Hi, we need a new first quadcopter for the toy range: a small one dressed up as a swept flying wing, with a lit centre that shows up in a living room. It's for beginners, so it will hit walls, sofas and people. It goes to a big toy chain that reopens our terms every year and goes through the returns before anything else, so it has to take crashes, and a parent has to be able to put it right at home. Plan on 200,000 a year.

It can be up to 250 mm in span, 180 mm long and 35 mm high, and must stay under 50 g ready to fly. I want six minutes of hover on a charge, and at least a third more lift than its weight so it climbs away properly. The propellers must be guarded all round from the side, and the outer edges mustn't hurt a face or mark furniture. For a hard landing, assume it all comes down on one landing point: 3.5 N upward, with 2.8 N of sideways drag at the same time. It's for dry rooms only.

It has to fly with our existing 2.4 GHz handset, out to 25 m, and charge from our existing USB lead, which ends in a two-pin PH socket with 2.0 mm pitch. A child should be able to swap the battery without tools and without ever touching the bare cell. A new propeller must go on by hand, and it must be clear which one goes where. It also has to pass EN 71-1 and EN 62115. How you build it and who makes it is up to you.

---

**What a living room asks of it**

Two demands pull against each other: it must be light enough to hover for six minutes, and tough enough to land on one corner. The landing case is 3.5 N up with 2.8 N across, at the lowest hard point of one rotor. Everything between that point and the centre has to carry it. I set myself a budget of 31 g, well inside the 50 g allowed, because each gram costs flight time.

**Four ducts inside a swept outline**

The rotors can stand as an X or as a plus. I try both in the same swept outline with a notched tail, 180 mm long, with 59 mm between neighbouring rotors. At the narrowest place outside the ducts, the X leaves about 6.5 mm of wing and the plus about 14 mm. That edge is the bumper, so the plus wins.

The axes stand at 43.5 mm front and rear and 40 mm left and right. The wing can then shrink to 220 x 163 mm, with nearly 6 mm left at the narrowest place of its rim, behind the rear duct.

**Propeller, motor and cell**

A large propeller hovers on less power. For the same lift, the ideal air power goes with one over the diameter, so a 30 mm propeller needs 38/30 = 1.27 times that of a 38 mm one. I take 38 mm in a 40 mm duct, which leaves 1 mm at the tips.

Each rotor is driven directly by a bought 7 x 16 mm coreless motor:

- **Hover:** I estimate 0.085 N of lift at 27,500 rpm for 0.3 mN m. At 0.56 mN m an ampere, less 0.06 A of friction, that is 0.6 A. The voltage is 27,500/17,000 + 0.6 x 0.6 = 2.0 V, so a 3.7 V cell has room to spare.
- **Climb:** with 1 A in each motor I estimate 0.15 N a rotor, or 61 g in all. This is above the motor's continuous 0.9 A, so full climb is for short bursts.

Four motors take 2.4 A in hover, and lamps and electronics about 0.07 A. Six minutes then uses 0.25 Ah of a 300 mAh cell. The firmware holds the four motors to 4 A together, under the 4.5 A that the battery plug carries.

**A soft wing on a hard frame**

A moulded plastic skin 0.8 mm thick over the wing's 100 cm² weighs about 7 g and has hard edges. A solid foam wing of about 60 cm³ weighs 2.1 g at 35 g/l and is its own bumper. I choose steam-moulded bead foam, 8 mm thick, with a 3 mm recess underneath for the frame and 5 mm of foam left above it. The density matters: at 150 g/l the same wing weighs 9 g.

Foam can't hold motors or keep a 1 mm tip gap, so the ducts belong to a polypropylene frame, injection moulded in one piece. Its rings are 0.85 mm thick at the foot and thinner above, tied to each other and to a central pod. The wing's bores are 2% smaller than the rings and grip them.

**Motors that stand on the floor**

Separate landing legs would be extra pieces, and a 16 mm motor under a propeller already reaches most of the way down. So each motor is a leg, with a TPE foot under it. The foot snaps onto barbs on the frame's socket and holds the motor up against a lip.

One arm carries each socket, 4 mm wide and 5.5 mm deep, hollow, with zigzag ribs against twist. At the end of the hollow, 19.6 mm from the axis, the landing gives 3.5 x 19.6 = 69 N mm upward and 2.8 x 19.6 = 55 N mm sideways. With section moduli of about 8.7 and 10 mm³, that adds up to some 13 MPa. Drag along the arm bends it too, by 2.8 x 18.5 = 52 N mm, as the floor lies 18.5 mm below the arm's middle. In the worst slanting direction the sum is about 16 MPa. Polypropylene yields near 30 MPa. Twist comes on top, so this needs a drop test.

The battery case has two skids 1.5 mm off the floor. They take over once the feet and arms have given that much.

**A battery that a child can handle**

A loose cell behind a door needs the fewest pieces, but then a child holds a soft pouch and pulls on its leads. I shut the cell in a case instead. A lid is welded ultrasonically into the belly cover, and the plug is caged in the lid. The whole pack pulls out downward by two finger lips, and its plug fits the USB lead.

Four spring tongues on the lid click over the frame's walls. Bending one by 0.4 mm takes about 1.1 N, and its ramp is 45°, so with some friction on the ramps I expect about 5 N for the pack, plus the plug's own grip. One tongue is offset, so that a pack turned round meets a tower of the frame and stays out.

**Four screws for the whole top**

The flight board lies on four towers in the pod. The canopy spans from duct to duct, and the light panel sits in its window. Four 1.4 x 5 mm screws come up through the towers and the board into bosses under the panel, with 3.3 mm of length in each boss. They pull the panel onto the canopy, the canopy onto the wing and the wing onto the frame. All the screw heads are underneath.

The panel is clear ABS. Canopy, belly cover, lid and propellers are polypropylene. At 200,000 a year all of these are injection moulded, which asks for thin, even walls and draft.

**Wires and aerial**

Each motor's two wires fold upward in the foot, rise beside the can and lie in a groove under the arm, held by small nibs. They end in keyed plugs under the board. The front pair bows past the switch lever, and the rear pair takes half a twist round the plug's cage. The aerial is a 31 mm wire, a quarter wave at 2.4 GHz, led out under the wing.

**Assembly and repair**

1. Put a foot on each motor, press the motors into the frame and lay their wires by hand.
2. Set the board on its towers, then add wing, canopy and panel, and drive the screws.
3. Plug in the motors from below, click in the pack and press on the propellers.

With the pack out, the motor plugs are in reach. A motor comes out downward with its foot, once its propeller is off and the foot is unsnapped. Each anticlockwise propeller has a dot under each blade, and the wing has a matching dot beneath, beside each duct that takes one.

**Check against the brief**

- **Size:** met, at 220 x 163 x 30.3 mm of the 250 x 180 x 35 mm allowed.
- **Mass under 50 g:** met. The pieces add up to about 35 g, which overruns my own 31 g budget. With foam of 150 g/l it is about 42 g.
- **Lift a third above weight:** 61/35 = 1.7 by estimate, and 1.5 with the dense foam. To be tested.
- **Six minutes:** uses about 82% of the cell's charge at 35 g. At 42 g it would be about 97%, with next to nothing in reserve, so the foam must stay near 35 g/l. To be tested.
- **Side guards:** met for the blades, which stay within the ducts' height. The hubs stand 0.6 mm above the rings, which is a miss until the rings are raised or the hubs shortened at the top by at least that much. The ducts are open above and below, so a finger can still reach in that way. The firmware stops all four motors once one has been jammed for 0.2 s, and the box and manual must warn to keep fingers, hair and eyes away. What a blade does to a finger before that stop is to be tested.
- **Soft edges:** foam all round; hardness and marking are to be tested.
- **Landing:** to be tested. Bending alone takes the arm to just over half its yield, and twist, the socket and its legs are not worked out. They must be before the frame's mould is cut. I estimate that the motor tilts about 2° per newton of drag. At 2.8 N that moves the blades sideways by 6 x sin 5.6° = 0.6 mm of the 1 mm tip gap.
- **Crashes:** not shown. Flights into walls and furniture are to be tried, above all on the thin rim behind the rear duct.
- **Dry rooms:** met; nothing is sealed.
- **Lit centre:** four lamps light it. How well they show up in a living room is to be tested.
- **Handset and 25 m:** to be tested.
- **Covered cell:** met as drawn, by walls of 0.8 to 1 mm and a 0.75 mm lid. The weld still has to prove itself in drop tests. The price is that a worn plug or cell means a new pack.
- **USB lead and battery swap:** the plug fits the lead and the swap needs no tools. The lead's polarity is to be checked, as is that it charges a single LiPo cell to 4.2 V at a current this one allows, and the release force is to be tried on first mouldings.
- **Propeller change:** pressed on by hand, with the motor's base supported, and marked by dots. Grip after several changes is to be tested.
- **Repair at home:** pack, propellers, motors and wing come off with one small screwdriver. Whether a parent can lay a new motor's wires, or move everything onto a new frame, is to be tested.
- **EN 71-1 and EN 62115:** to be tested.
- **200,000 a year:** the moulded pieces suit it. Laying the wires stays handwork.

design.py (build123d, millimetres) builds the pieces and their assembly, and ends with product, the parts list, where each made piece names the folder of its shop programs. Its other words: bodies: what moves as one, the first standing still; joins: how the copies of a body hold; joints: a tree, each at 0 in the pose drawn; holds_by: the pair that keeps a setting, or hand, or load; stops: copies that meet at the end of a range; cables: drawn only; order: each copy with the way it comes from, and how far; show: about six seconds of the product at work; yearly: how many are made in a year; spec: the ratings, loads, sizes and flows of such a product; drives: what moves each axis; balances: it walks, flies, swims or balances. Part 1 of 2:

FILE: design.py
"""Flying-wing mini quadcopter: a foam wing on a ducted frame, four coreless motors in a plus, a lit pod, a plug-in battery pack."""

import math

from build123d import *


# Rotors. The nose points to -y; "arm" is the heading from the rotor to the pod, "hand" is +1 for anticlockwise.
ROTOR_X, ROTOR_Y = 40, 43.5
ROTORS = {
    "front": dict(at=(0, -ROTOR_Y), arm=90, hand=-1, blade=6),
    "right": dict(at=(ROTOR_X, 0), arm=180, hand=1, blade=-35),
    "rear": dict(at=(0, ROTOR_Y), arm=270, hand=-1, blade=-32),
    "left": dict(at=(-ROTOR_X, 0), arm=0, hand=1, blade=15),
}
AXES = [r["at"] for r in ROTORS.values()]

# Heights above the floor
Z_MOTOR, Z_ARM, Z_FRAME, Z_RIM, Z_ROOF, Z_END_WALL, Z_BOARD, Z_DECK, Z_HUMP = 4.5, 15.5, 18, 19, 21, 23, 24.2, 26, 30
Z_KEEL = Z_FRAME
DRAFT, FOAM_DRAFT = 0.7, 2
LEAD_IN, EASE, ROOT_R = 0.3, 0.15, 0.3  # a lead-in's depth, and its width in thin walls; root radius
PLAY, ROOM = 0.1, 0.2  # a side: close, and free

# Wing: corners (x, y, radius) of the right half, from nose to tail, at the rim and on the deck
RIM = [(0, -88, 3), (111.5, 30.8, 4), (99.8, 44, 3), (74.6, 22, 11), (33.8, 61.5, 3.5), (28, 55.2, 0), (26, 57, 0), (0, 77.5, 3)]
DECK = [(0, -72, 4), (103.2, 33.4, 0.6), (102, 34.6, 0.6), (73.8, 10.2, 11), (33.5, 49, 1), (29, 43, 0), (25, 56.2, 0), (0, 75.8, 2.5)]
BEVELLED = (2, 3, 4, 5)  # corners of the trailing edge, which rises in a flat bevel; the others rise in a round
KEEL_ROUND = 1
RECESS = [(0, -56, 0), (13.5, -56, 0), (74, 8.5, 4), (38, 43, 4), (32, 35, 4), (0, 35, 0)]  # for the frame; 5 mm of foam stay over it
RECESS_ROUND, OPENING_W = 1.5, 23.8
SHOULDER = [(13.5, 53.4, 0), (21.8, 63, 2), (30.7, 56.4, 2), (30.7, 43.6, 4), (26.4, 39.6, 5), (16, 39, 0)]
SHOULDER_RISE, SHOULDER_ROUND, SEAM = 0.8, 0.6, 0.9
BORE_GRIP, BORE_LEAD = 0.45, 0.5  # each bore is 2% under its ring
DOT_AT, DOT_D, DOT_H = (48, 24), 4, 1  # a dot beside each anticlockwise duct, as on its propeller

# Canopy: the pod's back, from duct to duct
HUMP_FLAT, HUMP_R, HUMP_L = 23.6, 5.4, 70
CANOPY_L, SHELL, CANOPY_SQUEEZE = 61, 0.75, 0.25  # its edges press this far into the foam
WINDOW_W, WINDOW_L, WINDOW_R = 20.6, 39.6, 1.5

# Frame
WALL, BEAM = 0.8, 1
DUCT_D, RING_WALL = 40, 0.85
PIP_W, PIP_H, PIP_RISE, DIMPLE_D, DIMPLE_DEPTH, Z_DIMPLE = 2.2, 1, 0.25, 1, 0.2, 23
ARM_W = 4
ARM_H, ARM_CROWN, CHANNEL_W, GROOVE_H = 3, 1, ARM_W - 2 * WALL, 1.2
Z_CHANNEL, Z_GROOVE = Z_FRAME + ARM_H - ARM_CROWN, Z_ARM + GROOVE_H
LATTICE_FROM, LATTICE_RIBS, LATTICE_T = 5.2, 6, 0.7  # ribs that zigzag in each arm against twist
LATTICE_TO = LATTICE_FROM + LATTICE_RIBS * CHANNEL_W
NIBS, NIB_D = (1, 2, 4, 5), 1.2  # the lattice's knees that carry a nib for the wires
SOCKET_D = 8.5
SOCKET_BAND, SOCKET_GRIP, LIP_T, LIP_HOLE = 1.4, 0.09, 0.8, 3
LEG_W, LEG_DRAFT, BARB, BARB_L = 3.2, 3, 0.45, 1.2
TRAY_W, TRAY_L, SPAR_Y, BRACE_X, GUSSET_SLOPE = 21.6, 41.9, 5, 5.5, 4
SPINE_T, SPINE_HUB, SPRUE_D = 1.2, 4, 2.4  # the spine leads the melt to both spars; the sprue is drilled out of its hub
ARM_L = ROTOR_Y - TRAY_L / 2
WALL_X, WALL_Y, RING_R = (TRAY_W + BEAM) / 2, (TRAY_L + WALL) / 2, (DUCT_D + RING_WALL) / 2
FORK_Y = (ARM_W - WALL) / 2
FORK_X = ROTOR_X - math.sqrt(RING_R**2 - FORK_Y**2)
TOWER_D, TOWER_BORE, TOWER_TOP = 4.6, 3.2, 0.9
TOWER_X, TOWER_Y, CONTACT_Y = 8.4, -12.6, 14.6  # the rear towers flank the cell's socket, so the pack can't bend the board
TOWERS = [(side * x, y) for x, y in ((TOWER_X, TOWER_Y), (BRACE_X, CONTACT_Y)) for side in (1, -1)]
PIN_X, PIN_Y, PIN_D, POST_D, PIN_H, PIN_PLAY = 5, 18.5, 1.2, 2.2, 1.3, 0.2
PINS = [(PIN_X, -PIN_Y), (-PIN_X, PIN_Y)]

# Thread-forming screw 1.4 x 5
SCREW_D, SCREW_L, HEAD_D, HEAD_H, PILOT_D, CLEAR_D, BOSS_D = 1.4, 5, 2.7, 1.16, 1.1, 1.7, 3

# Light panel and lamps
PANEL_W, PANEL_L, PANEL_T, PANEL_R = 22.4, 42.2, 0.9, 2.5
LAMP_X, LAMP_Y, BEZEL_D, BEZEL_H = 7.7, 18, 4.5, 0.3
LAMPS = [(sx * LAMP_X, sy * LAMP_Y) for sy in (-1, 1) for sx in (-1, 1)]
LED_D, LED_H, LED_FLANGE, LED_FLANGE_H, LED_PITCH, LED_LEG, LED_LEG_L = 3, 5.2, 3.8, 1, 2.54, 0.5, 4  # 3 mm lamp (T-1)

# Propeller: widths in plan (radius, width) of a cambered blade. Its tips keep 1 mm from the duct
WIDTHS = [(1.2, 2.8), (3, 4.5), (5, 6), (7.5, 7.2), (10.5, 7.6), (13.5, 7), (16, 5.7), (17.6, 4.1), (18.5, 2.7), (19, 1.3)]
PITCH, ROOT_ANGLE = 19.5, 27
BLADE = [(r, width, min(ROOT_ANGLE, math.degrees(math.atan(PITCH / (2 * math.pi * r))))) for r, width in WIDTHS]
BLADE_T, NOSE_T, TAIL_T, CAMBER, Z_BLADE = 0.8, 0.75, 0.65, 0.04, 2.2  # its edges are the thinnest that fill
BLADE_DOT_AT, BLADE_DOT_D = 9, 1.2  # under each anticlockwise blade
HUB_D, CAP_D = 4, 1.8
HUB_H, CAP_H, HUB_GRIP, HUB_BORE, HUB_BORE_L = 4.4, 0.3, 0.09, 1.1, 3.6

# Coreless motor, size 716
CAN_D, CAN_L, CAN_WALL, END_CAP, NOSE_D, NOSE_H, SHAFT_D, SHAFT_OUT = 7, 16, 0.35, 2, 2.4, 0.6, 1, 5
MAGNET_D, CUP_D, CUP_WALL, CUP_L, BUSH_PLAY = 5.2, 6.1, 0.3, 11.5, 0.04
Z_SHOULDER = Z_MOTOR + CAN_L
Z_LIP = Z_SHOULDER + LIP_T
Z_LEG = Z_MOTOR + ROOM
Z_BARB = Z_LEG + BARB_L
Z_PROP = Z_SHOULDER + SHAFT_OUT - HUB_BORE_L

# Foot
FOOT_D, FOOT_H, FOOT_GRIP, STUB_D, STUB_H, FOOT_WALL, FOOT_SEAT = 8.1, 7.2, 0.2, 4, 2, 0.65, 0.6
STRAP_T, EYE_W, HOOD_W = 0.75, LEG_W + 2 * PLAY, 2.8

# Foam pads, on the barometer and on both faces of the cell
PAD_W, PAD_R, PAD_T, PAD_SQUEEZE, PAD_SEAT = 5, 0.8, 4, 0.3, 0.3
CELL_PAD_W, CELL_PAD_L, CELL_PAD_T = 16, 24, 1.5

# Battery pack: a 702030 cell, at its largest with the protection board taped on, welded into the belly cover under a lid
CELL_W, CELL_L, CELL_T, CELL_Y, TAPED_L, TAPED_T = 20.5, 32, 7, -0.3, 4, 4.5
CELL_GAP = CELL_PAD_T * (1 - PAD_SQUEEZE)
Z_LID = Z_ARM - SHELL
Z_CELL = Z_LID - CELL_GAP - CELL_T
Z_FLOOR = Z_CELL - CELL_GAP
BAY_W, BAY_L, BAY_R, LID_R, TUB_DRAFT, TUB_WALL = 21, 32.6, 1.3, 0.4, 0.5, 1
WELD_BEAD, WELD_PILOT = 0.2, 0.25  # shear joint: the lid's interference a side, and the depth that centres it first
GRIP_W, GRIP_L = 26, 20  # lips that the fingers pull on
SKID_X, SKID_L, SKID_ANGLE, Z_SKID = 10, 20, 45, 1.5
TONGUE_W, TONGUE_T, BEAD, BEAD_LAND, TONGUE_TIP = 3.6, 0.75, 0.4, 0.2, 2
TONGUE_X, TONGUE_Y = TRAY_W / 2 - ROOM, SPAR_Y + (WALL + TONGUE_W) / 2 + EASE

# Flight board and what stands on it
BOARD_W, BOARD_L, BOARD_T, BOARD_R = 21, 41, 0.8, 1
Z_PARTS = Z_BOARD + BOARD_T
PICO = dict(pitch=1.2, w=4.2, d=4.5, h=1.4, off=0, mated=1.6, wall=0.6, floor=0.3, key=1.8, key_side=1)  # Molex Pico-EZmate 78171 and 78172
PH = dict(pitch=2, w=5.9, d=4.5, h=6, off=0.55, mated=8, flange=0.9, pin=0.6, hole=0.9, wall=0.5, floor=1, key=1, key_side=-1)  # PH 2.0 with solid pins, keyed as JST B2B-PH-K in the wall nearer to them
TAIL_L, PLUG_GRIP = 1.6, 0.04
Z_PLUG = Z_BOARD - PH["mated"]
Z_CAGE = Z_PLUG + PH["flange"] + PLAY / 2
SOCKET_SIDE = 3.9
# each motor's socket: its place, and the heading of the wires as they enter it
MOTOR_SOCKETS = {"front": ((0, -9.5), 90), "right": ((SOCKET_SIDE, 0), 180), "rear": ((-2.3, 8.9), 180), "left": ((-SOCKET_SIDE, 0), 0)}
SWITCH_AT, SWITCH_SIZE, SWITCH_PITCH, SWITCH_HOLE, LEVER_W, LEVER_L, THROW = (-2.2, -18.8), (8.6, 3.7, 3.5), 2.5, 0.8, 1.5, 10, 2  # SS12D00
LED_HOLE, AERIAL_HOLE = 0.9, 0.9
AERIAL_AT, AERIAL_D, AERIAL_L, AERIAL_HEADING, AERIAL_BEND = (8.4, 11.3), 0.8, 31, 30, 1.5
BARO_AT = (-2.6, -14)

# Wires
WIRE_D, WIRE_GAP, WIRE_BEND, WIRE_EXIT, Z_WIRE = 0.6, 0.64, 1.9, 1, Z_ARM + 0.8
WIRE_RISE, WIRE_BOW = WIRE_EXIT + 2 * WIRE_BEND, 0.5
LEAD_D, LEAD_BEND, LEAD_X, LEAD_GAP = 1, 3.2, -8, 1.1

UP = (Align.CENTER, Align.CENTER, Align.MIN)
DOWN = (Align.CENTER, Align.CENTER, Align.MAX)


def lean(height, angle=DRAFT):
    return height * math.tan(math.radians(angle))


def level(z):
    return Plane.XY.offset(z)


def at_rotor(name, z=0):
    """On the rotor's axis, with x along its arm toward the pod."""
    return Location((*ROTORS[name]["at"], z), ROTORS[name]["arm"])


def both_sides(half):
    return [*half, *[(-x, y, r) for x, y, r in half[-2:0:-1]]]


def inset(corners, d):
    """The corners of an anticlockwise outline, moved inward by d."""
    moved = []
    for (x0, y0, _), (x, y, r), (x1, y1, _) in zip(corners[-1:] + corners, corners, corners[1:] + corners[:1]):
        a, b = Vector(y0 - y, x - x0).normalized(), Vector(y - y1, x1 - x).normalized()
        shift = (a + b) * (d / (1 + a.dot(b)))
        moved.append((x + shift.X, y + shift.Y, r and r - math.copysign(1, a.cross(b).Z) * d))
    return moved


def outline(corners, z):
    """A level face through corners (x, y, radius)."""
    with BuildSketch() as sketch:
        Polygon(*[c[:2] for c in corners], align=None)
        for x, y, r in corners:
            if r:
                fillet(sketch.vertices().sort_by_distance((x, y, 0))[0], r)
    return sketch.sketch.face().moved(Location((0, 0, z)))


def skin(wide, narrow, z_wide, z_narrow, bevelled=(), steps=7):
    """Sections from a wide outline to a narrow one: on a quarter ellipse, or on a bevel with a blunt edge."""
    first, last, blunt = math.radians(8), math.radians(80), 0.15
    sections = []
    for k in range(steps):
        t = first + (last - first) * k / (steps - 1)
        rise = (math.sin(t) - math.sin(first)) / (math.sin(last) - math.sin(first))
        on_round = (math.cos(first) - math.cos(t)) / (math.cos(first) - math.cos(last))
        on_bevel = 0.1 * rise + 0.9 * (math.hypot(rise, blunt) - blunt) / (math.hypot(1, blunt) - blunt)
        shares = [on_bevel if min(i, len(wide) - i) in bevelled else on_round for i in range(len(wide))]
        corners = [tuple(p + (q - p) * f for p, q in zip(a, b)) for a, b, f in zip(wide, narrow, shares)]
        sections.append(outline(corners, z_wide + (z_narrow - z_wide) * rise))
    return sections


def turned(points):
    """A body of revolution about z through (radius, z)."""
    with BuildPart() as body:
        with BuildSketch(Plane.XZ):
            Polygon(*points, align=None)
        revolve(axis=Axis.Z)
    return body.part


def arch(width, down, up, length, start=0, flared=False):
    """A bar along x, round on top and drafted away from z = 0; a flared one widens all the way down."""
    spring, half = up - width / 2, width / 2
    top, foot = half - lean(spring), half + lean(down if flared else -down)
    waist = [] if flared else [(half, 0)]
    with BuildPart() as bar:
        with BuildSketch(Plane.YZ.offset(start)):
            with BuildLine():
                side = [(top, spring), *waist, (foot, -down)]
                Polyline(*side, *[(-y, z) for y, z in side[::-1]])
                ThreePointArc((top, spring), (0, spring + top), (-top, spring))
            make_face()
        extrude(amount=length - start)
    return bar.part


def hump(wall=0):
    """The pod's back, or the room under a shell of this wall."""
    with BuildPart() as body:
        with BuildSketch(Plane.XZ):
            with Locations((0, Z_HUMP - HUMP_R)):
                SlotCenterToCenter(HUMP_FLAT, 2 * (HUMP_R - wall))
        extrude(amount=HUMP_L / 2, both=True)
        split(bisect_by=level(Z_DECK - CANOPY_SQUEEZE))
    return body.part


def ring_r(z):
    """A duct ring's outside."""
    return DUCT_D / 2 + RING_WALL - lean(z - Z_FRAME)


def make_wing():
    rim, shoulder = both_sides(RIM), SHOULDER[::-1]
    bore = ring_r(Z_DECK)
    with BuildPart() as pad:
        loft(skin(shoulder, inset(shoulder, SHOULDER_ROUND), Z_RIM, Z_DECK + SHOULDER_RISE))
        loft(skin(shoulder, inset(shoulder, KEEL_ROUND / 2), Z_RIM, Z_KEEL, steps=4))
    with BuildPart() as wing:
        loft(skin(rim, both_sides(DECK), Z_RIM, Z_DECK, BEVELLED))
        loft(skin(rim, inset(rim, KEEL_ROUND), Z_RIM, Z_KEEL, steps=4))
        # a low shoulder each side of the rear duct, set off by a seam
        seam = extrude(outline(inset(shoulder, SHOULDER_ROUND / 2 - SEAM), Z_DECK - SEAM), SEAM + 1, dir=(0, 0, 1), mode=Mode.PRIVATE)
        add([seam, mirror(seam, Plane.YZ, mode=Mode.PRIVATE)], mode=Mode.SUBTRACT)
        add([pad.part, mirror(pad.part, Plane.YZ, mode=Mode.PRIVATE)])
        # recess for the frame; nose, edges and tips are solid
        recess = extrude(outline(both_sides(RECESS), Z_KEEL), Z_ROOF - Z_KEEL, dir=(0, 0, 1), taper=FOAM_DRAFT, mode=Mode.PRIVATE)
        add(recess.solid().fillet(RECESS_ROUND, recess.edges().group_by(Axis.Z)[-1]), mode=Mode.SUBTRACT)
        with Locations(*[(side * DOT_AT[0], DOT_AT[1], Z_ROOF) for side in (1, -1)]):
            Cone((DOT_D - 2 * DOT_H) / 2, DOT_D / 2, DOT_H, align=DOWN)
        # bores that grip the duct rings, with a lead-in from below
        throat, tight, mouth = Z_ROOF + BORE_LEAD, bore - BORE_GRIP, Z_DECK - BORE_LEAD
        top, low, free = Z_DECK + 1, Z_KEEL - 1, ring_r(Z_ROOF) + PLAY
        duct = turned([(0, low), (free + lean(Z_ROOF - ROOM - low, FOAM_DRAFT), low), (free, Z_ROOF - ROOM), (tight, throat), (tight + lean(mouth - throat, 1), mouth),
                       (bore + PLAY, Z_DECK - PLAY), (bore + PLAY + lean(top - Z_DECK, 1), top), (0, top)])
        with Locations(*AXES):
            add(duct, mode=Mode.SUBTRACT)
        # opening for the pod, from duct to duct
        with BuildSketch(Plane.XZ):
            side = [(OPENING_W / 2 + BORE_LEAD, Z_ROOF), (OPENING_W / 2, throat), (OPENING_W / 2 + lean(top - throat, FOAM_DRAFT), top)]
            Polygon(*side, *[(-x, z) for x, z in side[::-1]], align=None)
        extrude(amount=HUMP_L / 2, both=True, mode=Mode.SUBTRACT)
    return wing.part


def make_canopy():
    """The light panel draws it down on the wing, which it clamps to the frame."""
    seat, foot = Z_HUMP - PANEL_T, Z_DECK - CANOPY_SQUEEZE
    with BuildPart() as canopy:
        add(hump())
        add(hump(SHELL), mode=Mode.SUBTRACT)
        # ledge, seat and window for the light panel
        with BuildSketch(level(Z_HUMP - SHELL / 2)):
            RectangleRounded(PANEL_W + 2 * (PLAY + SHELL), PANEL_L + 2 * (PLAY + SHELL), PANEL_R + PLAY + SHELL)
        extrude(amount=-PANEL_T - SHELL / 2, taper=DRAFT)
        with BuildSketch(level(seat)):
            RectangleRounded(PANEL_W + 2 * PLAY, PANEL_L + 2 * PLAY, PANEL_R + PLAY)
        extrude(amount=PANEL_T, taper=-FOAM_DRAFT, mode=Mode.SUBTRACT)
        with BuildSketch(level(seat)):
            RectangleRounded(WINDOW_W, WINDOW_L, WINDOW_R)
        extrude(amount=-SHELL, mode=Mode.SUBTRACT)
        # its ends lie against the front and rear rings, which locate it
        with Locations(*[(0, y, foot) for y in (ROTOR_Y, -ROTOR_Y)]):
            Cone(ring_r(foot) + PLAY, ring_r(foot) + PLAY + lean(Z_HUMP - foot), Z_HUMP - foot, align=UP, mode=Mode.SUBTRACT)
        Box(2 * ROTOR_X, CANOPY_L, Z_HUMP + 1, align=UP, mode=Mode.INTERSECT)
    return canopy.part


def rib(a, b, thick=WALL, to=Z_ROOF):
    """A wall from a to b, drafted away from the frame's parting, up or down to this height."""
    a, b = Vector(a), Vector(b)
    with BuildPart() as wall:
        with BuildSketch(level(Z_FRAME)):
            with Locations((a + b) / 2):
                Rectangle((b - a).length, thick, rotation=math.degrees(math.atan2(b.Y - a.Y, b.X - a.X)))
        extrude(amount=to - Z_FRAME, taper=DRAFT)
    return wall.part


def pilot(z0, z1):
    """Pilot hole for a thread-forming screw that comes from below."""
    taper = lean(z1 - z0) / 2
    return turned([(0, z0), (PILOT_D / 2 + EASE, z0), (PILOT_D / 2 + taper, z0 + LEAD_IN), (PILOT_D / 2 - taper, z1), (0, z1)])


def duct_rings():
    """Four rings, flush with the deck and the canopy."""
    inner, outer, top = DUCT_D / 2, DUCT_D / 2 + RING_WALL, Z_HUMP + 1
    rise = lean(top - Z_FRAME)
    with BuildPart() as skyline:
        with Locations((0, 0, Z_DECK)):
            Box(4 * ROTOR_X, 4 * ROTOR_Y, Z_DECK, align=DOWN)
        add(hump())
    with BuildPart() as rings:
        with Locations(*AXES):
            add(turned([(inner, Z_FRAME), (outer, Z_FRAME), (outer - rise, top), (inner + rise, top)]))
        add(skyline.part, mode=Mode.INTERSECT)
        # a pip at the nose, a dimple in the rear wall of the other three
        with BuildSketch(level(Z_DECK)):
            with Locations((0, -ROTOR_Y - inner - PIP_RISE)):
                Ellipse(PIP_W / 2, 1.6 * PIP_RISE)
        extrude(amount=-PIP_H)
        with Locations(*[(x, y + inner, Z_DIMPLE) for x, y in AXES[1:]]):
            Cylinder(DIMPLE_D / 2, 2 * DIMPLE_DEPTH, rotation=(90, 0, 0), mode=Mode.SUBTRACT)
    return rings.part


def socket_r(z):
    return SOCKET_D / 2 + lean(Z_LIP - z)


def leg_slab(width, z0, z1):
    """A slab across the socket, of this width at the tips of its legs."""
    with BuildPart() as slab:
        with BuildSketch(Plane.XZ):
            Polygon(*[(side * (width / 2 + lean(z - Z_LEG, LEG_DRAFT)), z) for side, z in ((-1, z0), (1, z0), (1, z1), (-1, z1))], align=None)
        extrude(amount=SOCKET_D, both=True)
    return slab.part


def motor_cup():
    """A cup round the can's top, and two legs whose barbs take the foot."""
    cup = [(socket_r(Z_LIP - LEAD_IN), Z_LIP - LEAD_IN), (SOCKET_D / 2 - LEAD_IN, Z_LIP), (0, Z_LIP)]
    shank = socket_r(Z_BARB)
    with BuildPart() as socket:
        add(turned([(0, Z_LEG), (shank - PLAY, Z_LEG), (shank + BARB - lean(LEAD_IN, 5), Z_BARB - LEAD_IN), (shank + BARB, Z_BARB), (shank, Z_BARB), (socket_r(Z_ARM), Z_ARM), (0, Z_ARM)]))
        add(leg_slab(LEG_W, Z_LEG, Z_ARM), mode=Mode.INTERSECT)
        add(turned([(0, Z_ARM), (socket_r(Z_ARM), Z_ARM), *cup]))
    return socket.part


def motor_seat():
    """Three bands grip the can: at the tips of the legs, at the cup's mouth and under its lip. The reliefs strip off their core."""
    grip, relief = (CAN_D - SOCKET_GRIP) / 2, (CAN_D + SOCKET_GRIP) / 2
    bands = [Z_LEG + LEAD_IN, Z_ARM + LEAD_IN, Z_SHOULDER - SOCKET_BAND]
    side = [(CAN_D / 2 + EASE, Z_LEG)]
    for z, following in zip(bands, bands[1:] + [None]):
        side += [(grip + lean(SOCKET_BAND), z), (grip, z + SOCKET_BAND)]
        if following:
            low, high = z + SOCKET_BAND + LEAD_IN, following - LEAD_IN
            side += [(relief + lean(high - low), low), (relief, high)]
    return turned([(0, Z_LEG), *side, (LIP_HOLE / 2, Z_SHOULDER), (LIP_HOLE / 2, Z_LIP), (0, Z_LIP)])


def channel_end(name):
    return ARM_L + ROOM if ROTORS[name]["at"][0] == 0 else ROTOR_X - TRAY_W / 2 + ROOM


def lattice_pockets():
    """The hollows between the ribs that zigzag along an arm, above its wires."""
    with BuildPart() as pockets:
        with Locations((0, 0, Z_GROOVE)):
            add(arch(CHANNEL_W - PLAY, 0, Z_CHANNEL - Z_GROOVE, LATTICE_TO, LATTICE_FROM, flared=True))
        for k in range(LATTICE_RIBS):
            with BuildSketch(level(Z_GROOVE)):
                with Locations((LATTICE_FROM + (k + 0.5) * CHANNEL_W, 0)):
                    Rectangle(2 * CHANNEL_W, LATTICE_T, rotation=45 * (-1) ** k)
            extrude(amount=Z_CHANNEL - Z_GROOVE + 1, taper=-DRAFT, mode=Mode.SUBTRACT)
    return pockets.part


def wire_channel(name):
    """A straight groove, open below, from the socket into the pod. The wires are pressed up between two pairs of nibs."""
    start = socket_r(Z_ARM) + PLAY
    with BuildPart() as channel:
        with BuildSketch(Plane.YZ.offset(start)):
            with Locations((0, Z_ARM)):
                Trapezoid(CHANNEL_W, GROOVE_H, 90 - DRAFT, align=(Align.CENTER, Align.MIN))
        extrude(amount=channel_end(name) - start)
        with Locations(*[(LATTICE_FROM + k * CHANNEL_W, -CHANNEL_W / 2 * (-1) ** k) for k in NIBS]):
            add(turned([(0, Z_ARM), (NIB_D / 2 - LEAD_IN, Z_ARM), (NIB_D / 2, Z_ARM + LEAD_IN), (NIB_D / 2, Z_GROOVE), (0, Z_GROOVE)]), mode=Mode.SUBTRACT)
    return at_rotor(name) * channel.part


def pod_walls():
    """From, to, thickness and top of the pod's four walls with their braces, and of two spars that fork out of the side arms."""
    def to_ring(x):
        return ROTOR_Y - math.sqrt(RING_R**2 - x**2)

    walls = []
    for s in (1, -1):
        walls += [((s * WALL_X, -to_ring(WALL_X)), (s * WALL_X, to_ring(WALL_X)), BEAM, Z_ROOF)]
        walls += [((-WALL_X, s * y), (WALL_X, s * y), WALL, top) for y, top in ((WALL_Y, Z_END_WALL), (SPAR_Y, Z_ROOF))]
        walls += [((x, s * WALL_Y), (x, s * to_ring(x)), thick, Z_END_WALL) for x, thick in ((-BRACE_X, WALL), (0, ARM_W - WALL), (BRACE_X, WALL))]
        walls += [((s * FORK_X, t * FORK_Y), (s * WALL_X, t * SPAR_Y), BEAM, Z_ROOF) for t in (1, -1)]
    return walls


def ties():
    """From ring to ring."""
    steps = [(Vector(a), Vector(b), (Vector(b) - Vector(a)).normalized() * RING_R) for a, b in zip(AXES, AXES[1:] + AXES[:1])]
    return [rib(a + step, b - step) for a, b, step in steps]


def ring_gusset(half):
    """The duct's wall, drawn down to the arm's depth on both sides of its root."""
    inner, outer, slim = DUCT_D / 2, DUCT_D / 2 + RING_WALL, lean(Z_FRAME - Z_ARM)
    with BuildPart() as web:
        with BuildSketch(Plane.YZ):
            Polygon((-half, Z_ARM), (half, Z_ARM), (half + GUSSET_SLOPE, Z_FRAME), (-half - GUSSET_SLOPE, Z_FRAME), align=None)
        extrude(amount=ARM_L)
        add(turned([(inner + slim, Z_ARM), (outer - slim, Z_ARM), (outer, Z_FRAME), (inner, Z_FRAME)]), mode=Mode.INTERSECT)
    return web.part


def make_frame():
    tower = TOWER_D / 2
    with BuildPart() as frame:
        add(duct_rings())
        # the wing lies on the ties and forks, and the pack against the walls' lower edges
        add([*ties(), rib((0, -SPAR_Y), (0, SPAR_Y), SPINE_T), *[rib(*wall) for wall in pod_walls()]])
        fillet([e for e in frame.edges(Select.NEW) if e.bounding_box().size.Z > ARM_H - ROOM], ROOT_R)
        add([rib(a, b, thick, Z_ARM) for a, b, thick, _ in pod_walls()])
        with Locations((0, 0, Z_FRAME)):
            Cone(SPINE_HUB / 2, SPINE_HUB / 2 - lean(Z_ROOF - Z_FRAME), Z_ROOF - Z_FRAME, align=UP)
            Cylinder(SPRUE_D / 2, Z_ROOF - Z_FRAME, align=UP, mode=Mode.SUBTRACT)
        add([at_rotor(name) * motor_cup() for name in ROTORS])
        add([at_rotor(name, Z_FRAME) * arch(ARM_W, Z_FRAME - Z_ARM, ARM_H, ARM_L - ROOM if x == 0 else RING_R) for name, (x, _) in zip(ROTORS, AXES)])
        # gussets lead each arm's root into its ring
        add([at_rotor(name) * ring_gusset(WALL_X + BEAM if x == 0 else ARM_W - WALL) for name, (x, _) in zip(ROTORS, AXES)])
        # towers that the board lies on: the front pair on the side walls, the rear pair on webs from spar to end wall
        add([rib((s * WALL_X, TOWER_Y), (s * TOWER_X, TOWER_Y), TOWER_BORE) for s in (1, -1)])
        add([rib((s * BRACE_X, SPAR_Y), (s * BRACE_X, WALL_Y), WALL, Z_END_WALL) for s in (1, -1)])
        head = Z_BOARD - TOWER_TOP
        with Locations(*TOWERS):
            add(turned([(0, Z_FRAME), (tower, Z_FRAME), (tower - lean(Z_BOARD - Z_FRAME), Z_BOARD), (0, Z_BOARD)]))
            add(turned([(0, Z_FRAME), (TOWER_BORE / 2, Z_FRAME), (TOWER_BORE / 2 - lean(head - Z_FRAME), head), (CLEAR_D / 2, head), (CLEAR_D / 2, Z_BOARD), (0, Z_BOARD)]), mode=Mode.SUBTRACT)
        # posts and pins that locate the board
        tip, pin = Z_BOARD + PIN_H, PIN_D / 2
        add(rib((PIN_X, -WALL_Y), (PIN_X, -PIN_Y), WALL, Z_END_WALL))
        with Locations(*PINS):
            add(turned([(0, Z_FRAME), (POST_D / 2 + lean(Z_BOARD - Z_FRAME), Z_FRAME), (POST_D / 2, Z_BOARD), (pin, Z_BOARD), (pin, tip - LEAD_IN), (pin - EASE, tip), (0, tip)]))
        # motor seats, wire channels, and notches for the aerial
        with Locations(*AXES):
            add(motor_seat(), mode=Mode.SUBTRACT)
        add([wire_channel(name) for name in ROTORS], mode=Mode.SUBTRACT)
        add([at_rotor(name) * lattice_pockets() for name in ROTORS], mode=Mode.SUBTRACT)
        with BuildSketch(level(Z_ROOF - AERIAL_D - PLAY)):
            with Locations(Location(AERIAL_AT, AERIAL_HEADING)):
                Rectangle(AERIAL_L, AERIAL_D + 2 * PLAY, align=(Align.MIN, Align.CENTER))
        extrude(amount=AERIAL_D + PLAY, taper=-FOAM_DRAFT, mode=Mode.SUBTRACT)
    return frame.part


def make_light_panel():
    under = Z_HUMP - PANEL_T
    with BuildPart() as panel:
        with BuildSketch(level(under)):
            RectangleRounded(PANEL_W, PANEL_L, PANEL_R)
        extrude(amount=PANEL_T, taper=FOAM_DRAFT)
        fillet(panel.edges().group_by(Axis.Z)[-1], ROOT_R)
        with Locations(*LAMPS):
            add(turned([(0, Z_HUMP), (BEZEL_D / 2, Z_HUMP), (BEZEL_D / 2 - BEZEL_H, Z_HUMP + BEZEL_H), (0, Z_HUMP + BEZEL_H)]))
            hole = LED_D / 2 + ROOM
            add(turned([(0, under), (hole + LEAD_IN, under), (hole, under + LEAD_IN), (hole, Z_HUMP + BEZEL_H), (0, Z_HUMP + BEZEL_H)]), mode=Mode.SUBTRACT)
        # bosses that clamp the board on its towers
        with Locations(*TOWERS):
            add(turned([(0, Z_PARTS), (BOSS_D / 2 - lean(under - Z_PARTS, 1), Z_PARTS), (BOSS_D / 2, under), (0, under)]))
        roots = panel.edges(Select.LAST).filter_by(GeomType.CIRCLE).group_by(Axis.Z)[-1]
        fillet(roots, ROOT_R)
        with Locations(*TOWERS):
            add(pilot(Z_PARTS, under), mode=Mode.SUBTRACT)
        # seat for the pad, which it squeezes onto the barometer
        with BuildSketch(level(under)):
            with Locations(BARO_AT):
                RectangleRounded(PAD_W + 2 * PAD_SEAT, PAD_W + 2 * PAD_SEAT, PAD_R + PAD_SEAT)
        extrude(amount=-PAD_SEAT, taper=45)
    return panel.part


def bay(radius):
    """The room in the belly cover, with these corners."""
    with BuildPart() as room:
        with BuildSketch(level(Z_FLOOR)):
            with Locations((0, CELL_Y)):
                RectangleRounded(BAY_W, BAY_L, radius)
        extrude(amount=Z_ARM - Z_FLOOR, taper=-TUB_DRAFT)
    return room.part


def lid_plate():
    with BuildPart() as plate:
        add(bay(LID_R))
        split(bisect_by=level(Z_LID))
    return plate.part


def make_belly_cover():
    """The pack's case, shut below. It comes out with the cell, for charging."""
    with BuildPart() as cover:
        with BuildSketch(level(Z_FLOOR)) as floor:
            with Locations((0, CELL_Y)):
                RectangleRounded(BAY_W + 2 * TUB_WALL, BAY_L + 2 * TUB_WALL, LID_R + TUB_WALL)
        extrude(amount=Z_ARM - Z_FLOOR, taper=TUB_DRAFT)
        # the floor stands out on both sides as a lip for the fingers
        with BuildSketch(level(Z_FLOOR)):
            add(floor.sketch_local)
            with Locations((0, CELL_Y)):
                RectangleRounded(GRIP_W, GRIP_L, BAY_R)
        extrude(amount=-TUB_WALL)
        fillet(cover.edges().group_by(Axis.Z)[0], TUB_WALL / 2)
        # skids: once arms and feet have given 1.5 mm, they take the rest of a landing, and slide
        under = Z_FLOOR - TUB_WALL
        with BuildSketch(Plane.XZ) as blades:
            with Locations((0, under)):
                Rectangle(BAY_W + TUB_WALL, TUB_WALL / 2, align=(Align.CENTER, Align.MIN))
                with GridLocations(2 * SKID_X, 0, 2, 1):
                    Trapezoid(BEAM, under - Z_SKID, 90 - DRAFT, rotation=180, align=(Align.CENTER, Align.MIN))
            fillet([v for v in blades.vertices().group_by(Axis.Y)[1] if abs(v.X) < SKID_X + BEAM / 2 + PLAY], ROOT_R)
        skids = extrude(amount=BAY_L / 2, both=True, mode=Mode.PRIVATE)
        with BuildSketch(Plane.YZ) as runner:
            with Locations((CELL_Y, Z_SKID)):
                Trapezoid(SKID_L, Z_FLOOR - Z_SKID, 180 - SKID_ANGLE, align=(Align.CENTER, Align.MIN))
            fillet(runner.vertices().group_by(Axis.Y)[0], 3)
        add(skids & extrude(amount=BAY_W, both=True, mode=Mode.PRIVATE))
        # the bay; its corners stop the lid
        room = bay(BAY_R).solid()
        add([room.fillet(ROOT_R, room.edges().group_by(Axis.Z)[0]), lid_plate()], mode=Mode.SUBTRACT)
        # the rear wall rises under the plug, and takes the push of plugging in
        rise = lean(Z_ARM - Z_FLOOR, TUB_DRAFT)
        with BuildSketch(level(Z_ARM)):
            with Locations((0, CELL_Y + (BAY_L + TUB_WALL) / 2)):
                Rectangle(PH["w"], TUB_WALL - 2 * rise)
        extrude(amount=Z_PLUG - Z_ARM, taper=TUB_DRAFT)
    return cover.part


def tongue_width():
    """A tongue's outline from the side; its eased corners find their way past the spars."""
    shoulder = Z_ROOF + BEAD + BEAD_LAND
    with BuildPart() as slab:
        with BuildSketch(Plane.YZ):
            side = [(TONGUE_W / 2, Z_LID), (TONGUE_W / 2 - lean(shoulder - Z_LID, 1), shoulder), (TONGUE_W / 2 - 2 * LEAD_IN, Z_ROOF + TONGUE_TIP)]
            Polygon(*side, *[(-y, z) for y, z in side[::-1]], align=None)
        extrude(amount=TRAY_W)
    return slab.part


def tongue():
    """A spring that rises inside the frame's side wall; its bead clicks over the wall's top and lets go under a pull of 1.3 N."""
    edge, back = TRAY_W / 2 + lean(Z_ROOF - Z_FRAME), TONGUE_X - TONGUE_T
    face, crest, top = TONGUE_X + lean(Z_ROOF - Z_ARM, TUB_DRAFT), Z_ROOF + BEAD, Z_ROOF + TONGUE_TIP
    with BuildPart() as spring:
        with BuildSketch(Plane.XZ) as section:
            Polygon((back - 1, Z_LID), (TONGUE_X - PLAY, Z_LID), (TONGUE_X, Z_ARM), (face, Z_ROOF - edge + face), (edge + BEAD, crest), (edge + BEAD, crest + BEAD_LAND),
                    (TONGUE_X - PLAY, top), (back + lean(top - Z_ARM, TUB_DRAFT), top), (back, Z_ARM), (back - 1, Z_ARM), align=None)
            fillet(section.vertices().sort_by_distance((back, Z_ARM, 0))[0], ROOT_R)
        extrude(amount=TONGUE_W, both=True)
        add(tongue_width(), mode=Mode.INTERSECT)
    return spring.part


# The rear left tongue stands further back: with the pack turned round it meets a front tower, and the pack stays 5 mm out.
TONGUE_PLACES = [Location((0, y, 0), turn) for y, turn in ((-TONGUE_Y, 0), (TONGUE_Y, 0), (-TONGUE_Y, 180), (-TOWER_Y, 180))]


def weld_bead():
    """The band round the lid's edge that melts into the belly cover's wall. It stops beside each tongue, where the mould's core passes."""
    out = lean(Z_ARM - Z_FLOOR, TUB_DRAFT) + WELD_BEAD
    with BuildPart() as bead:
        with BuildSketch(level(Z_ARM)):
            with Locations((0, CELL_Y)):
                RectangleRounded(BAY_W + 2 * out, BAY_L + 2 * out, LID_R + out)
        extrude(amount=WELD_PILOT - SHELL)
        chamfer(bead.edges().group_by(Axis.Z)[0], WELD_BEAD + PLAY / 2)
        with Locations(*[place * Pos(TONGUE_X, 0, Z_ARM) for place in TONGUE_PLACES]):
            Box(2 * TONGUE_T, TONGUE_W + 2 * ROOM, SHELL, align=DOWN, mode=Mode.SUBTRACT)
    return bead.part


def make_cell_lid():
    """Welded into the belly cover on a shear joint, drawn as moulded. Its turret cages the plug's flange, with float for the socket to centre it."""
    cage_w, cage_d = PH["w"] + 2 * EASE, PH["d"] + 2 * EASE
    centre = (0, CONTACT_Y + PH["off"])
    with BuildPart() as lid:
        add([lid_plate(), weld_bead()])
        with Locations(*TONGUE_PLACES):
            add(tongue())
        with BuildSketch(level(Z_ARM)):
            with Locations(centre):
                RectangleRounded(cage_w + 2 * SHELL, cage_d + 2 * SHELL, SHELL + ROOM)
        extrude(amount=Z_CAGE + SHELL - Z_ARM, taper=DRAFT)
        chamfer(lid.edges(Select.LAST).group_by(Axis.Z)[-1], LEAD_IN)
        with BuildSketch(level(Z_CAGE)):
            with Locations(centre):
                RectangleRounded(cage_w, cage_d, ROOM)
        extrude(amount=Z_LID - Z_CAGE, taper=-DRAFT, mode=Mode.SUBTRACT)
        with BuildSketch(level(Z_CAGE)):
            with Locations((0, CONTACT_Y)):
                add(plug_outline(PH, EASE))
        extrude(amount=SHELL, mode=Mode.SUBTRACT)
    return lid.part


def aerofoil(width, angle, hand):
    """A blade's section, seen along it: round at its nose, and thinner toward its tail."""
    chord = width / math.cos(math.radians(angle))
    nose, tail, crest = hand * (chord - NOSE_T) / 2, -hand * (chord - TAIL_T) / 2, hand * chord / 10
    sag = CAMBER * chord
    with BuildSketch() as section:
        with BuildLine():
            upper, lower = [ThreePointArc((nose, (side * NOSE_T - sag) / 2), (crest, (side * BLADE_T + sag) / 2), (tail, (side * TAIL_T - sag) / 2)) for side in (1, -1)]
            Spline(upper @ 0, lower @ 0, tangents=(-(upper % 0), lower % 0), tangent_scalars=(1.8, 1.8))
            Spline(upper @ 1, lower @ 1, tangents=(upper % 1, -(lower % 1)), tangent_scalars=(1.8, 1.8))
        make_face()
    return section.sketch


def propeller(hand):
    hub, flat = HUB_D / 2, (SHAFT_D - HUB_GRIP) / 2
    with BuildPart() as blade:
        for r, width, angle in BLADE:
            with BuildSketch(Plane.YZ.offset(r)):
                with Locations(Location((0, Z_BLADE), hand * angle)):
                    add(aerofoil(width, angle, hand))
        loft()
        if hand > 0:
            with Locations((BLADE_DOT_AT, 0, Z_BLADE)):
                Cone(BLADE_DOT_D / 4, BLADE_DOT_D / 2, BLADE_DOT_D / 2, align=DOWN)
    with BuildPart() as prop:
        with BuildSketch(Plane.XZ) as section:
            Polygon((0, 0), (hub - 0.1, 0), (hub, Z_BLADE - 1.3), (hub, Z_BLADE + 1.3), (hub - 0.05, HUB_H), (CAP_D / 2, HUB_H), (CAP_D / 2 - CAP_H, HUB_H + CAP_H), (0, HUB_H + CAP_H), align=None)
            fillet(section.vertices().sort_by_distance((hub, HUB_H, 0))[0], 0.7)
        revolve(axis=Axis.Z)
        with PolarLocations(0, 2):
            add(blade.part)
        # bore with three flats, which the shaft crushes without splitting the hub
        with BuildSketch():
            Circle(HUB_BORE / 2)
            RegularPolygon(flat, 3, major_radius=False, mode=Mode.INTERSECT)
        extrude(amount=HUB_BORE_L, mode=Mode.SUBTRACT)
        Cone(flat + LEAD_IN, 0, flat + LEAD_IN, align=UP, mode=Mode.SUBTRACT)
    return prop.part


def make_propeller_cw():
    return propeller(-1)


def make_propeller_ccw():
    return propeller(1)


def wire_loop(margin):
    """The room in which a motor's wires turn upward, with this margin round it."""
    with BuildPart() as room:
        with BuildSketch(Plane.XZ) as section:
            near, far, low = WIRE_EXIT - WIRE_D - margin, WIRE_RISE + WIRE_D * 0.8 + margin, Z_MOTOR - WIRE_BEND - WIRE_D * 0.8 - margin
            Polygon((near, low), (far, low), (far + lean(FOOT_H - low, 1), FOOT_H), (near, FOOT_H), align=None)
            fillet(section.vertices().sort_by_distance((far, low, 0))[0], WIRE_BEND + margin)
        extrude(amount=HOOD_W / 2 + margin, both=True)
    return room.part


def make_foot():
    """It goes on the can first: its hood folds the wires upward, and is the key that the motor is gripped and clocked by.
    Then it snaps over the socket's barbs, and so holds the motor up against the lip."""
    can, cup, stub = (CAN_D - FOOT_GRIP) / 2, FOOT_D / 2, STUB_D / 2
    strap, eye_top, hip = socket_r(Z_BARB) - FOOT_GRIP / 2, Z_BARB - PLAY / 2, Z_MOTOR - 0.5
    with BuildPart() as foot:
        with BuildSketch(Plane.XZ) as section:
            Polygon((0, 0), (stub - 0.1, 0), (stub, STUB_H), (cup, hip), (cup + lean(FOOT_H - Z_MOTOR, 1), FOOT_H), (0, FOOT_H), align=None)
            fillet(section.vertices().sort_by_distance((stub, 0, 0))[0], 1)
        revolve(axis=Axis.Z)
        add(wire_loop(FOOT_WALL))
        # a strap round each leg
        add(turned([(0, hip), (cup - PLAY, hip), (strap + STRAP_T, Z_BARB - LEAD_IN), (strap + STRAP_T + lean(FOOT_H - Z_BARB, 1), FOOT_H), (0, FOOT_H)]) & leg_slab(EYE_W + 2 * FOOT_WALL, hip, FOOT_H))
        # seat for the can, room for the wires, and an eye for each barb
        hollow = stub - FOOT_WALL - 0.2
        add(turned([(0, 1), (hollow - 0.1, 1), (hollow, STUB_H + 0.4), (can - FOOT_SEAT, Z_MOTOR - 0.3), (can - FOOT_SEAT, Z_MOTOR), (can, Z_MOTOR), (can, FOOT_H - LEAD_IN), (can + EASE, FOOT_H), (0, FOOT_H)]), mode=Mode.SUBTRACT)
        add(wire_loop(0), mode=Mode.SUBTRACT)
        with BuildSketch(level(FOOT_H - LEAD_IN)):
            Rectangle(WIRE_RISE + WIRE_D, HOOD_W, align=(Align.MIN, Align.CENTER))
        extrude(amount=LEAD_IN, taper=-30, mode=Mode.SUBTRACT)
        add(turned([(0, Z_MOTOR), (FOOT_D, Z_MOTOR), (FOOT_D, eye_top), (strap, eye_top), (strap, FOOT_H - LEAD_IN), (strap + EASE, FOOT_H), (0, FOOT_H)]) & leg_slab(EYE_W, Z_MOTOR, FOOT_H), mode=Mode.SUBTRACT)
    return foot.part


def under_board(at, heading):
    """A socket's place: its z points down from the board, its y toward where its wires come from."""
    return Location((*at, Z_BOARD), heading + 90) * Rotation(0, 180, 0)


SOCKET_PLACES = {name: under_board(*place) for name, place in MOTOR_SOCKETS.items()}
CELL_SOCKET_PLACE = under_board((0, CONTACT_Y), 270)
SWITCH_PLACE = under_board(SWITCH_AT, 270)


def pins_of(place, pitch, count=2):
    return [tuple((place * Pos((k - (count - 1) / 2) * pitch, 0)).position)[:2] for k in range(count)]


def make_flight_board():
    with BuildPart() as board:
        with BuildSketch():
            RectangleRounded(BOARD_W, BOARD_L, BOARD_R)
            holes = [(CLEAR_D, TOWERS), (PIN_D + PIN_PLAY, PINS), (AERIAL_HOLE, [AERIAL_AT])]
            holes += [(PH["hole"], pins_of(CELL_SOCKET_PLACE, PH["pitch"])), (SWITCH_HOLE, pins_of(SWITCH_PLACE, SWITCH_PITCH, 3))]
            holes += [(LED_HOLE, pins_of(Location(at, 90), LED_PITCH)) for at in LAMPS]
            for d, places in holes:
                with Locations(*places):
                    Circle(d / 2, mode=Mode.SUBTRACT)
        extrude(amount=BOARD_T)
    return board.part


def foam_pad(width, length, thick):
    with BuildPart() as pad:
        with BuildSketch():
            RectangleRounded(width, length, PAD_R)
        extrude(amount=thick)
    return pad.part


def make_foam_pad():
    return foam_pad(PAD_W, PAD_W, PAD_T)


def make_cell_pad():
    return foam_pad(CELL_PAD_W, CELL_PAD_L, CELL_PAD_T)


def make_motor_can():
    """Can, end cap, magnet and the two bushes in its core."""
    can, bush, inner = CAN_D / 2, (SHAFT_D + BUSH_PLAY) / 2, CAN_D / 2 - CAN_WALL
    magnet_foot = END_CAP + 2.6
    with BuildPart() as case:
        add(turned([(0, 0), (can - 0.1, 0), (can, 0.1), (can, CAN_L - LEAD_IN), (can - LEAD_IN, CAN_L), (NOSE_D / 2, CAN_L), (NOSE_D / 2, CAN_L + NOSE_H), (bush, CAN_L + NOSE_H),
                    (bush, magnet_foot), (MAGNET_D / 2, magnet_foot), (MAGNET_D / 2, CAN_L - 0.8), (inner, CAN_L - 0.8), (inner, END_CAP), (bush, END_CAP), (bush, 1), (0, 1)]))
    return case.part


def make_motor_rotor():
    """Shaft, commutator and the self-supporting winding."""
    shaft, cup, disc, tip = SHAFT_D / 2, CUP_D / 2, END_CAP + 1, CAN_L + SHAFT_OUT
    with BuildPart() as rotor:
        add(turned([(0, 1.05), (shaft, 1.05), (shaft, END_CAP + 0.05), (1, END_CAP + 0.05), (1, disc), (cup, disc), (cup, disc + CUP_L), (cup - CUP_WALL, disc + CUP_L),
                    (cup - CUP_WALL, disc + 1), (1, disc + 1), (1, END_CAP + 2.55), (shaft, END_CAP + 2.55), (shaft, tip - 0.15), (shaft - 0.15, tip), (0, tip)]))
    return rotor.part


def plug_outline(size, more=0):
    """The part of a plug that enters its socket, with its key, and this much more all round."""
    with BuildSketch() as shape:
        with Locations((0, size["off"])):
            Rectangle(size["w"] - 2 * (size["wall"] - more), size["d"] - 2 * (size["wall"] - more))
        with Locations((0, size["off"] + size["key_side"] * (size["d"] / 2 - size["wall"] + more))):
            Rectangle(size["key"] + 2 * more, 2 * size["wall"])
    return shape.sketch


def socket_housing(size):
    with BuildPart() as housing:
        with Locations((0, size["off"])):
            Box(size["w"], size["d"], size["h"], align=UP)
        with BuildSketch(level(size["floor"])):
            add(plug_outline(size))
        extrude(amount=size["h"], mode=Mode.SUBTRACT)
        with BuildSketch(level(size["h"] - LEAD_IN)):
            with Locations((0, size["off"])):
                Rectangle(size["w"] - 2 * size["wall"], size["d"] - 2 * size["wall"])
        extrude(amount=LEAD_IN, taper=-45, mode=Mode.SUBTRACT)
    return housing.part


def make_motor_socket():
    return socket_housing(PICO)

def make_motor_plug():
    """It is pressed straight up into its socket; the wires leave through its key, along the board."""
    with BuildPart() as plug:
        with BuildSketch(level(PICO["floor"])):
            add(plug_outline(PICO, PLUG_GRIP / 2))
        extrude(amount=PICO["mated"] - PICO["floor"])
    return plug.part


def make_cell_socket():
    with BuildPart() as socket:
        add(socket_housing(PH))
        with Locations((0, 0, -TAIL_L)):
            with GridLocations(PH["pitch"], 0, 2, 1):
                Box(PH["pin"], PH["pin"], TAIL_L + PH["h"] - 1, align=UP)
    return socket.part


def make_cell_plug():
    """Its tip stays clear of the socket's floor: the pack seats on the frame, not on the board."""
    tip = PH["floor"] + ROOM
    with BuildPart() as plug:
        with BuildSketch(level(tip)):
            add(plug_outline(PH, PLUG_GRIP / 2))
        extrude(amount=PH["mated"] - tip)
        chamfer(plug.edges().group_by(Axis.Z)[0], LEAD_IN)
        with Locations((0, PH["off"], PH["mated"])):
            Box(PH["w"], PH["d"], PH["flange"], align=DOWN)
        with GridLocations(PH["pitch"], 0, 2, 1):
            Box(PH["pin"], PH["pin"], PH["h"] - 0.5, align=UP, mode=Mode.SUBTRACT)
    return plug.part


def make_switch():
    with BuildPart() as switch:
        Box(*SWITCH_SIZE, align=UP)
        with Locations((0, 0, SWITCH_SIZE[2])):
            Box(LEVER_W + THROW, LEVER_W + 0.1, 1, align=DOWN, mode=Mode.SUBTRACT)
        with Locations((0, 0, SWITCH_SIZE[2] - 0.4)):
            Box(4 + THROW + 0.2, 2.7, 2.1, align=DOWN, mode=Mode.SUBTRACT)
        with GridLocations(SWITCH_PITCH, 0, 3, 1):
            Box(0.5, 0.3, TAIL_L, align=DOWN)
    return switch.part


def make_switch_lever():
    with BuildPart() as lever:
        with Locations((0, 0, SWITCH_SIZE[2] - 0.45)):
            Box(4, 2.6, 2, align=DOWN)
            Box(LEVER_W, LEVER_W, LEVER_L + 0.45, align=UP)
    return lever.part


def make_lamp():
    with BuildPart() as lamp:
        Cylinder(LED_FLANGE / 2, LED_FLANGE_H, align=UP)
        Cylinder(LED_D / 2, LED_H, align=UP)
        fillet(lamp.edges().sort_by(Axis.Z)[-1], LED_D / 2 - 0.05)
        with GridLocations(LED_PITCH, 0, 2, 1):
            Box(LED_LEG, LED_LEG, LED_LEG_L, align=DOWN)
    return lamp.part


def make_aerial():
    """A quarter wave at 2.4 GHz: down from the board, and out under the wing through two notches in the frame."""
    drop, proud = Z_BOARD - Z_ROOF + (AERIAL_D + PLAY) / 2, BOARD_T + 0.3
    with BuildPart() as aerial:
        with BuildLine() as path:
            FilletPolyline((0, 0, proud), (0, 0, -drop), (AERIAL_L - drop, 0, -drop), radius=AERIAL_BEND)
        with BuildSketch(level(proud)):
            Circle(AERIAL_D / 2)
        sweep(path=path.line)
    return aerial.part


def make_cell():
    """The pouch, and the thinner end where its protection board is taped on."""
    with BuildPart() as cell:
        with Locations((0, -TAPED_L / 2)):
            Box(CELL_W, CELL_L - TAPED_L, CELL_T, align=UP)
        fillet(cell.edges(), 1)
        with Locations((0, CELL_L / 2 - TAPED_L)):
            taped = Box(CELL_W - 1, 2 * TAPED_L, TAPED_T, align=UP, mode=Mode.PRIVATE)
        add(taped.solid().fillet(0.8, taped.edges()))
    return cell.part


def make_screw():
    with BuildPart() as screw:
        add(turned([(0, -SCREW_L), (0.15, -SCREW_L), (SCREW_D / 2, 0.8 * SCREW_D - SCREW_L), (SCREW_D / 2, 0), (HEAD_D / 2, 0), (HEAD_D / 2, 0.67), (0.95, HEAD_H), (0, HEAD_H)]))
        with Locations((0, 0, HEAD_H)):
            with PolarLocations(0, 2, angular_range=180):
                Box(1.5, 0.35, 0.6, align=DOWN, mode=Mode.SUBTRACT)
    return screw.part


def point(place, x, y, z):
    return [round(v, 3) for v in (place * Pos(x, y, z)).position]


def stop(place, at, way):
    """A point of a wire's way, with its heading."""
    return ["airframe", point(place, *at), point(Location((0, 0, 0), place.orientation), *way)]


def motor_wire(name, side):
    """From the end cap through the foot, up the socket, straight along the arm's groove, and up to the plug."""
    place, bend, entry = at_rotor(name), WIRE_BEND, SOCKET_PLACES[name] * Pos(0, PICO["d"] / 2, PICO["mated"] / 2)
    end, across, high = point(place.inverse() * entry, 0, 0, 0)
    lane = side * WIRE_GAP / 2
    down, along, up, left, right = (0, 0, -1), (1, 0, 0), (0, 0, 1), (0, 1, 0), (0, -1, 0)
    way = [((WIRE_EXIT, lane, Z_MOTOR), down), ((WIRE_EXIT + bend, lane, Z_MOTOR - bend), along), ((WIRE_RISE, lane, Z_MOTOR), up),
           ((WIRE_RISE, lane, Z_WIRE - bend), up), ((WIRE_RISE + bend, lane, Z_WIRE), along), ((ARM_L - WALL, lane, Z_WIRE), along)]
    if name == "front":  # bowed past the switch's lever, from the last nib on
        nib, lever = LATTICE_FROM + NIBS[-1] * CHANNEL_W, ROTOR_Y + SWITCH_AT[1] + LEVER_W / 2
        way[-1:] = [((x, lane - bow, Z_WIRE), along) for x, bow in ((nib, 0), (ARM_L - WALL, WIRE_BOW), (lever, WIRE_BOW))]
    if name == "rear":  # round the pack's turret with half a twist, so that its plug is wired like the others, and back up into its socket
        behind, beside, wide = ARM_L - WALL + bend + WIRE_GAP / 2, WIRE_GAP - BRACE_X - LEAD_IN, bend + WIRE_GAP / 2
        way += [((behind + lane, -wide, Z_WIRE), right), ((behind + lane, beside + wide, Z_WIRE), right), ((behind + wide, beside + lane, Z_WIRE), along),
                (((behind + end) / 2, beside, Z_WIRE + lane), Vector(1, -lane, 0).normalized()),
                ((end - wide, beside - lane, Z_WIRE), along), ((end + lane, beside + wide, Z_WIRE), left), ((end + lane, across, Z_WIRE), left),
                ((end + lane, across + bend, Z_WIRE + bend), up), ((end + lane, across + bend, high - bend), up), ((end + lane, across, high), right)]
    else:
        way += [((end - 2 * bend, lane, Z_WIRE), along), ((end - bend, lane, Z_WIRE + bend), up), ((end - bend, lane, high - bend), up), ((end, lane, high), along)]
    return [stop(place, *s) for s in way]


def cell_lead(side):
    """Shut inside the pack: from the protection board across the cell's thin end, and up into the plug."""
    x, lane, low = side * PH["pitch"] / 2, CONTACT_Y + (side - 1) * LEAD_GAP / 2, Z_CELL + TAPED_T + LEAD_D / 2
    across, up = (1, 0, 0), (0, 0, 1)
    way = [((LEAD_X, lane, low), across), ((x - LEAD_BEND, lane, low), across), ((x, CONTACT_Y, Z_PLUG), up)]
    return [stop(Location(), *s) for s in way]


def at_blade(name):
    return Location((*ROTORS[name]["at"], Z_PROP), ROTORS[name]["blade"])


if __name__ == "__main__":
    can, rotor, foot, screw, lamp = make_motor_can(), make_motor_rotor(), make_foot(), make_screw(), make_lamp()
    cw, ccw, socket, plug, pad = make_propeller_cw(), make_propeller_ccw(), make_motor_socket(), make_motor_plug(), make_cell_pad()
    assembly = Compound(children=[
        Location() * make_frame(),  # Frame-1
        Location() * make_wing(),  # Wing-1
        Location() * make_canopy(),  # Canopy-1
        Location() * make_light_panel(),  # Light panel-1
        Location() * make_belly_cover(),  # Belly cover-1
        Location() * make_cell_lid(),  # Cell lid-1
        *[at_rotor(name, Z_MOTOR) * can for name in ROTORS],  # Motor can
        *[at_rotor(name, Z_MOTOR) * rotor for name in ROTORS],  # Motor rotor
        *[at_rotor(name) * foot for name in ROTORS],  # Foot
        *[at_blade(name) * cw for name in ("front", "rear")],  # Propeller CW
        *[at_blade(name) * ccw for name in ("right", "left")],  # Propeller CCW
        Location((0, 0, Z_BOARD)) * make_flight_board(),  # Flight board-1
        *[Location((*at, Z_PARTS), 90) * lamp for at in LAMPS],  # Lamp
        *[place * socket for place in SOCKET_PLACES.values()],  # Motor socket
        *[place * plug for place in SOCKET_PLACES.values()],  # Motor plug
        CELL_SOCKET_PLACE * make_cell_socket(),  # Cell socket-1
        CELL_SOCKET_PLACE * make_cell_plug(),  # Cell plug-1
        SWITCH_PLACE * make_switch(),  # Switch-1
        SWITCH_PLACE * Location((THROW / 2, 0, 0)) * make_switch_lever(),  # Switch lever-1
        Location((*AERIAL_AT, Z_BOARD), AERIAL_HEADING) * make_aerial(),  # Aerial-1
        Location((0, CELL_Y, Z_CELL)) * make_cell(),  # Cell-1
        *[Location((0, CELL_Y - TAPED_L / 2, z)) * pad for z in (Z_CELL - CELL_PAD_T, Z_CELL + CELL_T)],  # Cell pad
        Location((*BARO_AT, Z_PARTS)) * make_foam_pad(),  # Foam pad-1
        *[Location((*at, Z_BOARD - TOWER_TOP), (180, 0, 0)) * screw for at in TOWERS],  # Screw
    ])


def copies(piece, count=4):
    return [f"{piece}-{k + 1}" for k in range(count)]


PROPELLERS = dict(front="Propeller CW-1", right="Propeller CCW-1", rear="Propeller CW-2", left="Propeller CCW-2")
MOTOR = "coreless DC motor 716, 3.7 V, 17000 rpm a volt, 0.6 ohm, 0.9 A continuous"
SWITCH = "slide switch SS12D00-G10, 0.3 A"
ABOVE, BELOW = [0, 0, 1], [0, 0, -1]


def spin(front, right, rear, left, seconds):
    return {"move": {f"{name} rotor": 360 * turns for name, turns in zip(ROTORS, (front, right, rear, left))}, "seconds": seconds, "steady": True}


product = {
    "name": "Flying-wing mini quadcopter",
    "yearly": 200000,
    "pieces": {
        "Frame": {"folder": "frame", "material": "PP", "finish": "#0f0f11 plastic"},
        "Wing": {"folder": "wing", "material": "foam", "finish": "#27282a plastic"},
        "Canopy": {"folder": "canopy", "material": "PP", "finish": "#222325 plastic"},
        "Light panel": {"folder": "light_panel", "material": "ABS", "finish": "#0f4866 clear"},  # a translucent grade (MABS)
        "Belly cover": {"folder": "belly_cover", "material": "PP", "finish": "#0f0f11 plastic"},
        "Cell lid": {"folder": "cell_lid", "material": "PP", "finish": "#0f0f11 plastic"},
        "Propeller CW": {"folder": "propeller_cw", "material": "PP", "finish": "#161618 plastic"},
        "Propeller CCW": {"folder": "propeller_ccw", "material": "PP", "finish": "#161618 plastic"},
        "Foot": {"folder": "foot", "material": "TPE", "finish": "black rubber"},
        "Flight board": {"folder": "flight_board", "material": "FR4", "finish": "black plastic"},
        "Foam pad": {"folder": "foam_pad", "material": "foam", "finish": "black rubber"},  # open-celled and squeezed by 30%, but drawn at its free height
        "Cell pad": {"folder": "cell_pad", "material": "foam", "finish": "black rubber"},  # squeezed by 30%, but drawn at its free height
        "Motor can": {"bought": MOTOR, "material": "steel", "finish": "nickel", "grams": 2.1},
        "Motor rotor": {"bought": MOTOR, "material": "steel", "finish": "copper", "grams": 0.4},
        "Cell": {"bought": "LiPo pouch cell 702030, 7 x 20.5 x 32 at most, 3.7 V 300 mAh 25C, two leads, with a protection board that cuts off by its own thermistor", "material": "aluminium", "finish": "aluminium", "grams": 7},  # a laminate pouch
        "Cell socket": {"bought": "PH 2.0 socket with 2 solid pins, 4.5 A", "material": "PA6", "finish": "white plastic", "grams": 0.13},
        "Cell plug": {"bought": "PH 2.0 plug on the cell's lead, 4.5 A", "material": "PA6", "finish": "white plastic", "grams": 0.1},
        "Motor socket": {"bought": "Molex Pico-EZmate 78171-0002 socket, 2.5 A", "material": "PA6", "finish": "#e8e2d0 plastic", "grams": 0.05},
        "Motor plug": {"bought": "Molex Pico-EZmate 78172-0002 plug on the motor's AWG 28 wires, 2.5 A", "material": "PA6", "finish": "white plastic", "grams": 0.04},
        "Switch": {"bought": SWITCH, "material": "steel", "finish": "nickel", "grams": 0.22},
        "Switch lever": {"bought": SWITCH, "material": "acetal (POM)", "finish": "black plastic", "grams": 0.04},
        "Lamp": {"bought": "LED 3", "finish": "#5fd8ff plastic", "grams": 0.07},
        "Aerial": {"bought": "insulated aerial wire 0.8 x 31", "material": "copper", "finish": "white plastic", "grams": 0.04},
        "Screw": {"bought": "TAPPING 1.4x5"},
    },
    "bodies": {
        "airframe": ["Frame-1"],
        **{f"{name} rotor": [rotor_copy, PROPELLERS[name]] for name, rotor_copy in zip(ROTORS, copies("Motor rotor"))},
        "switch lever": ["Switch lever-1"],
    },
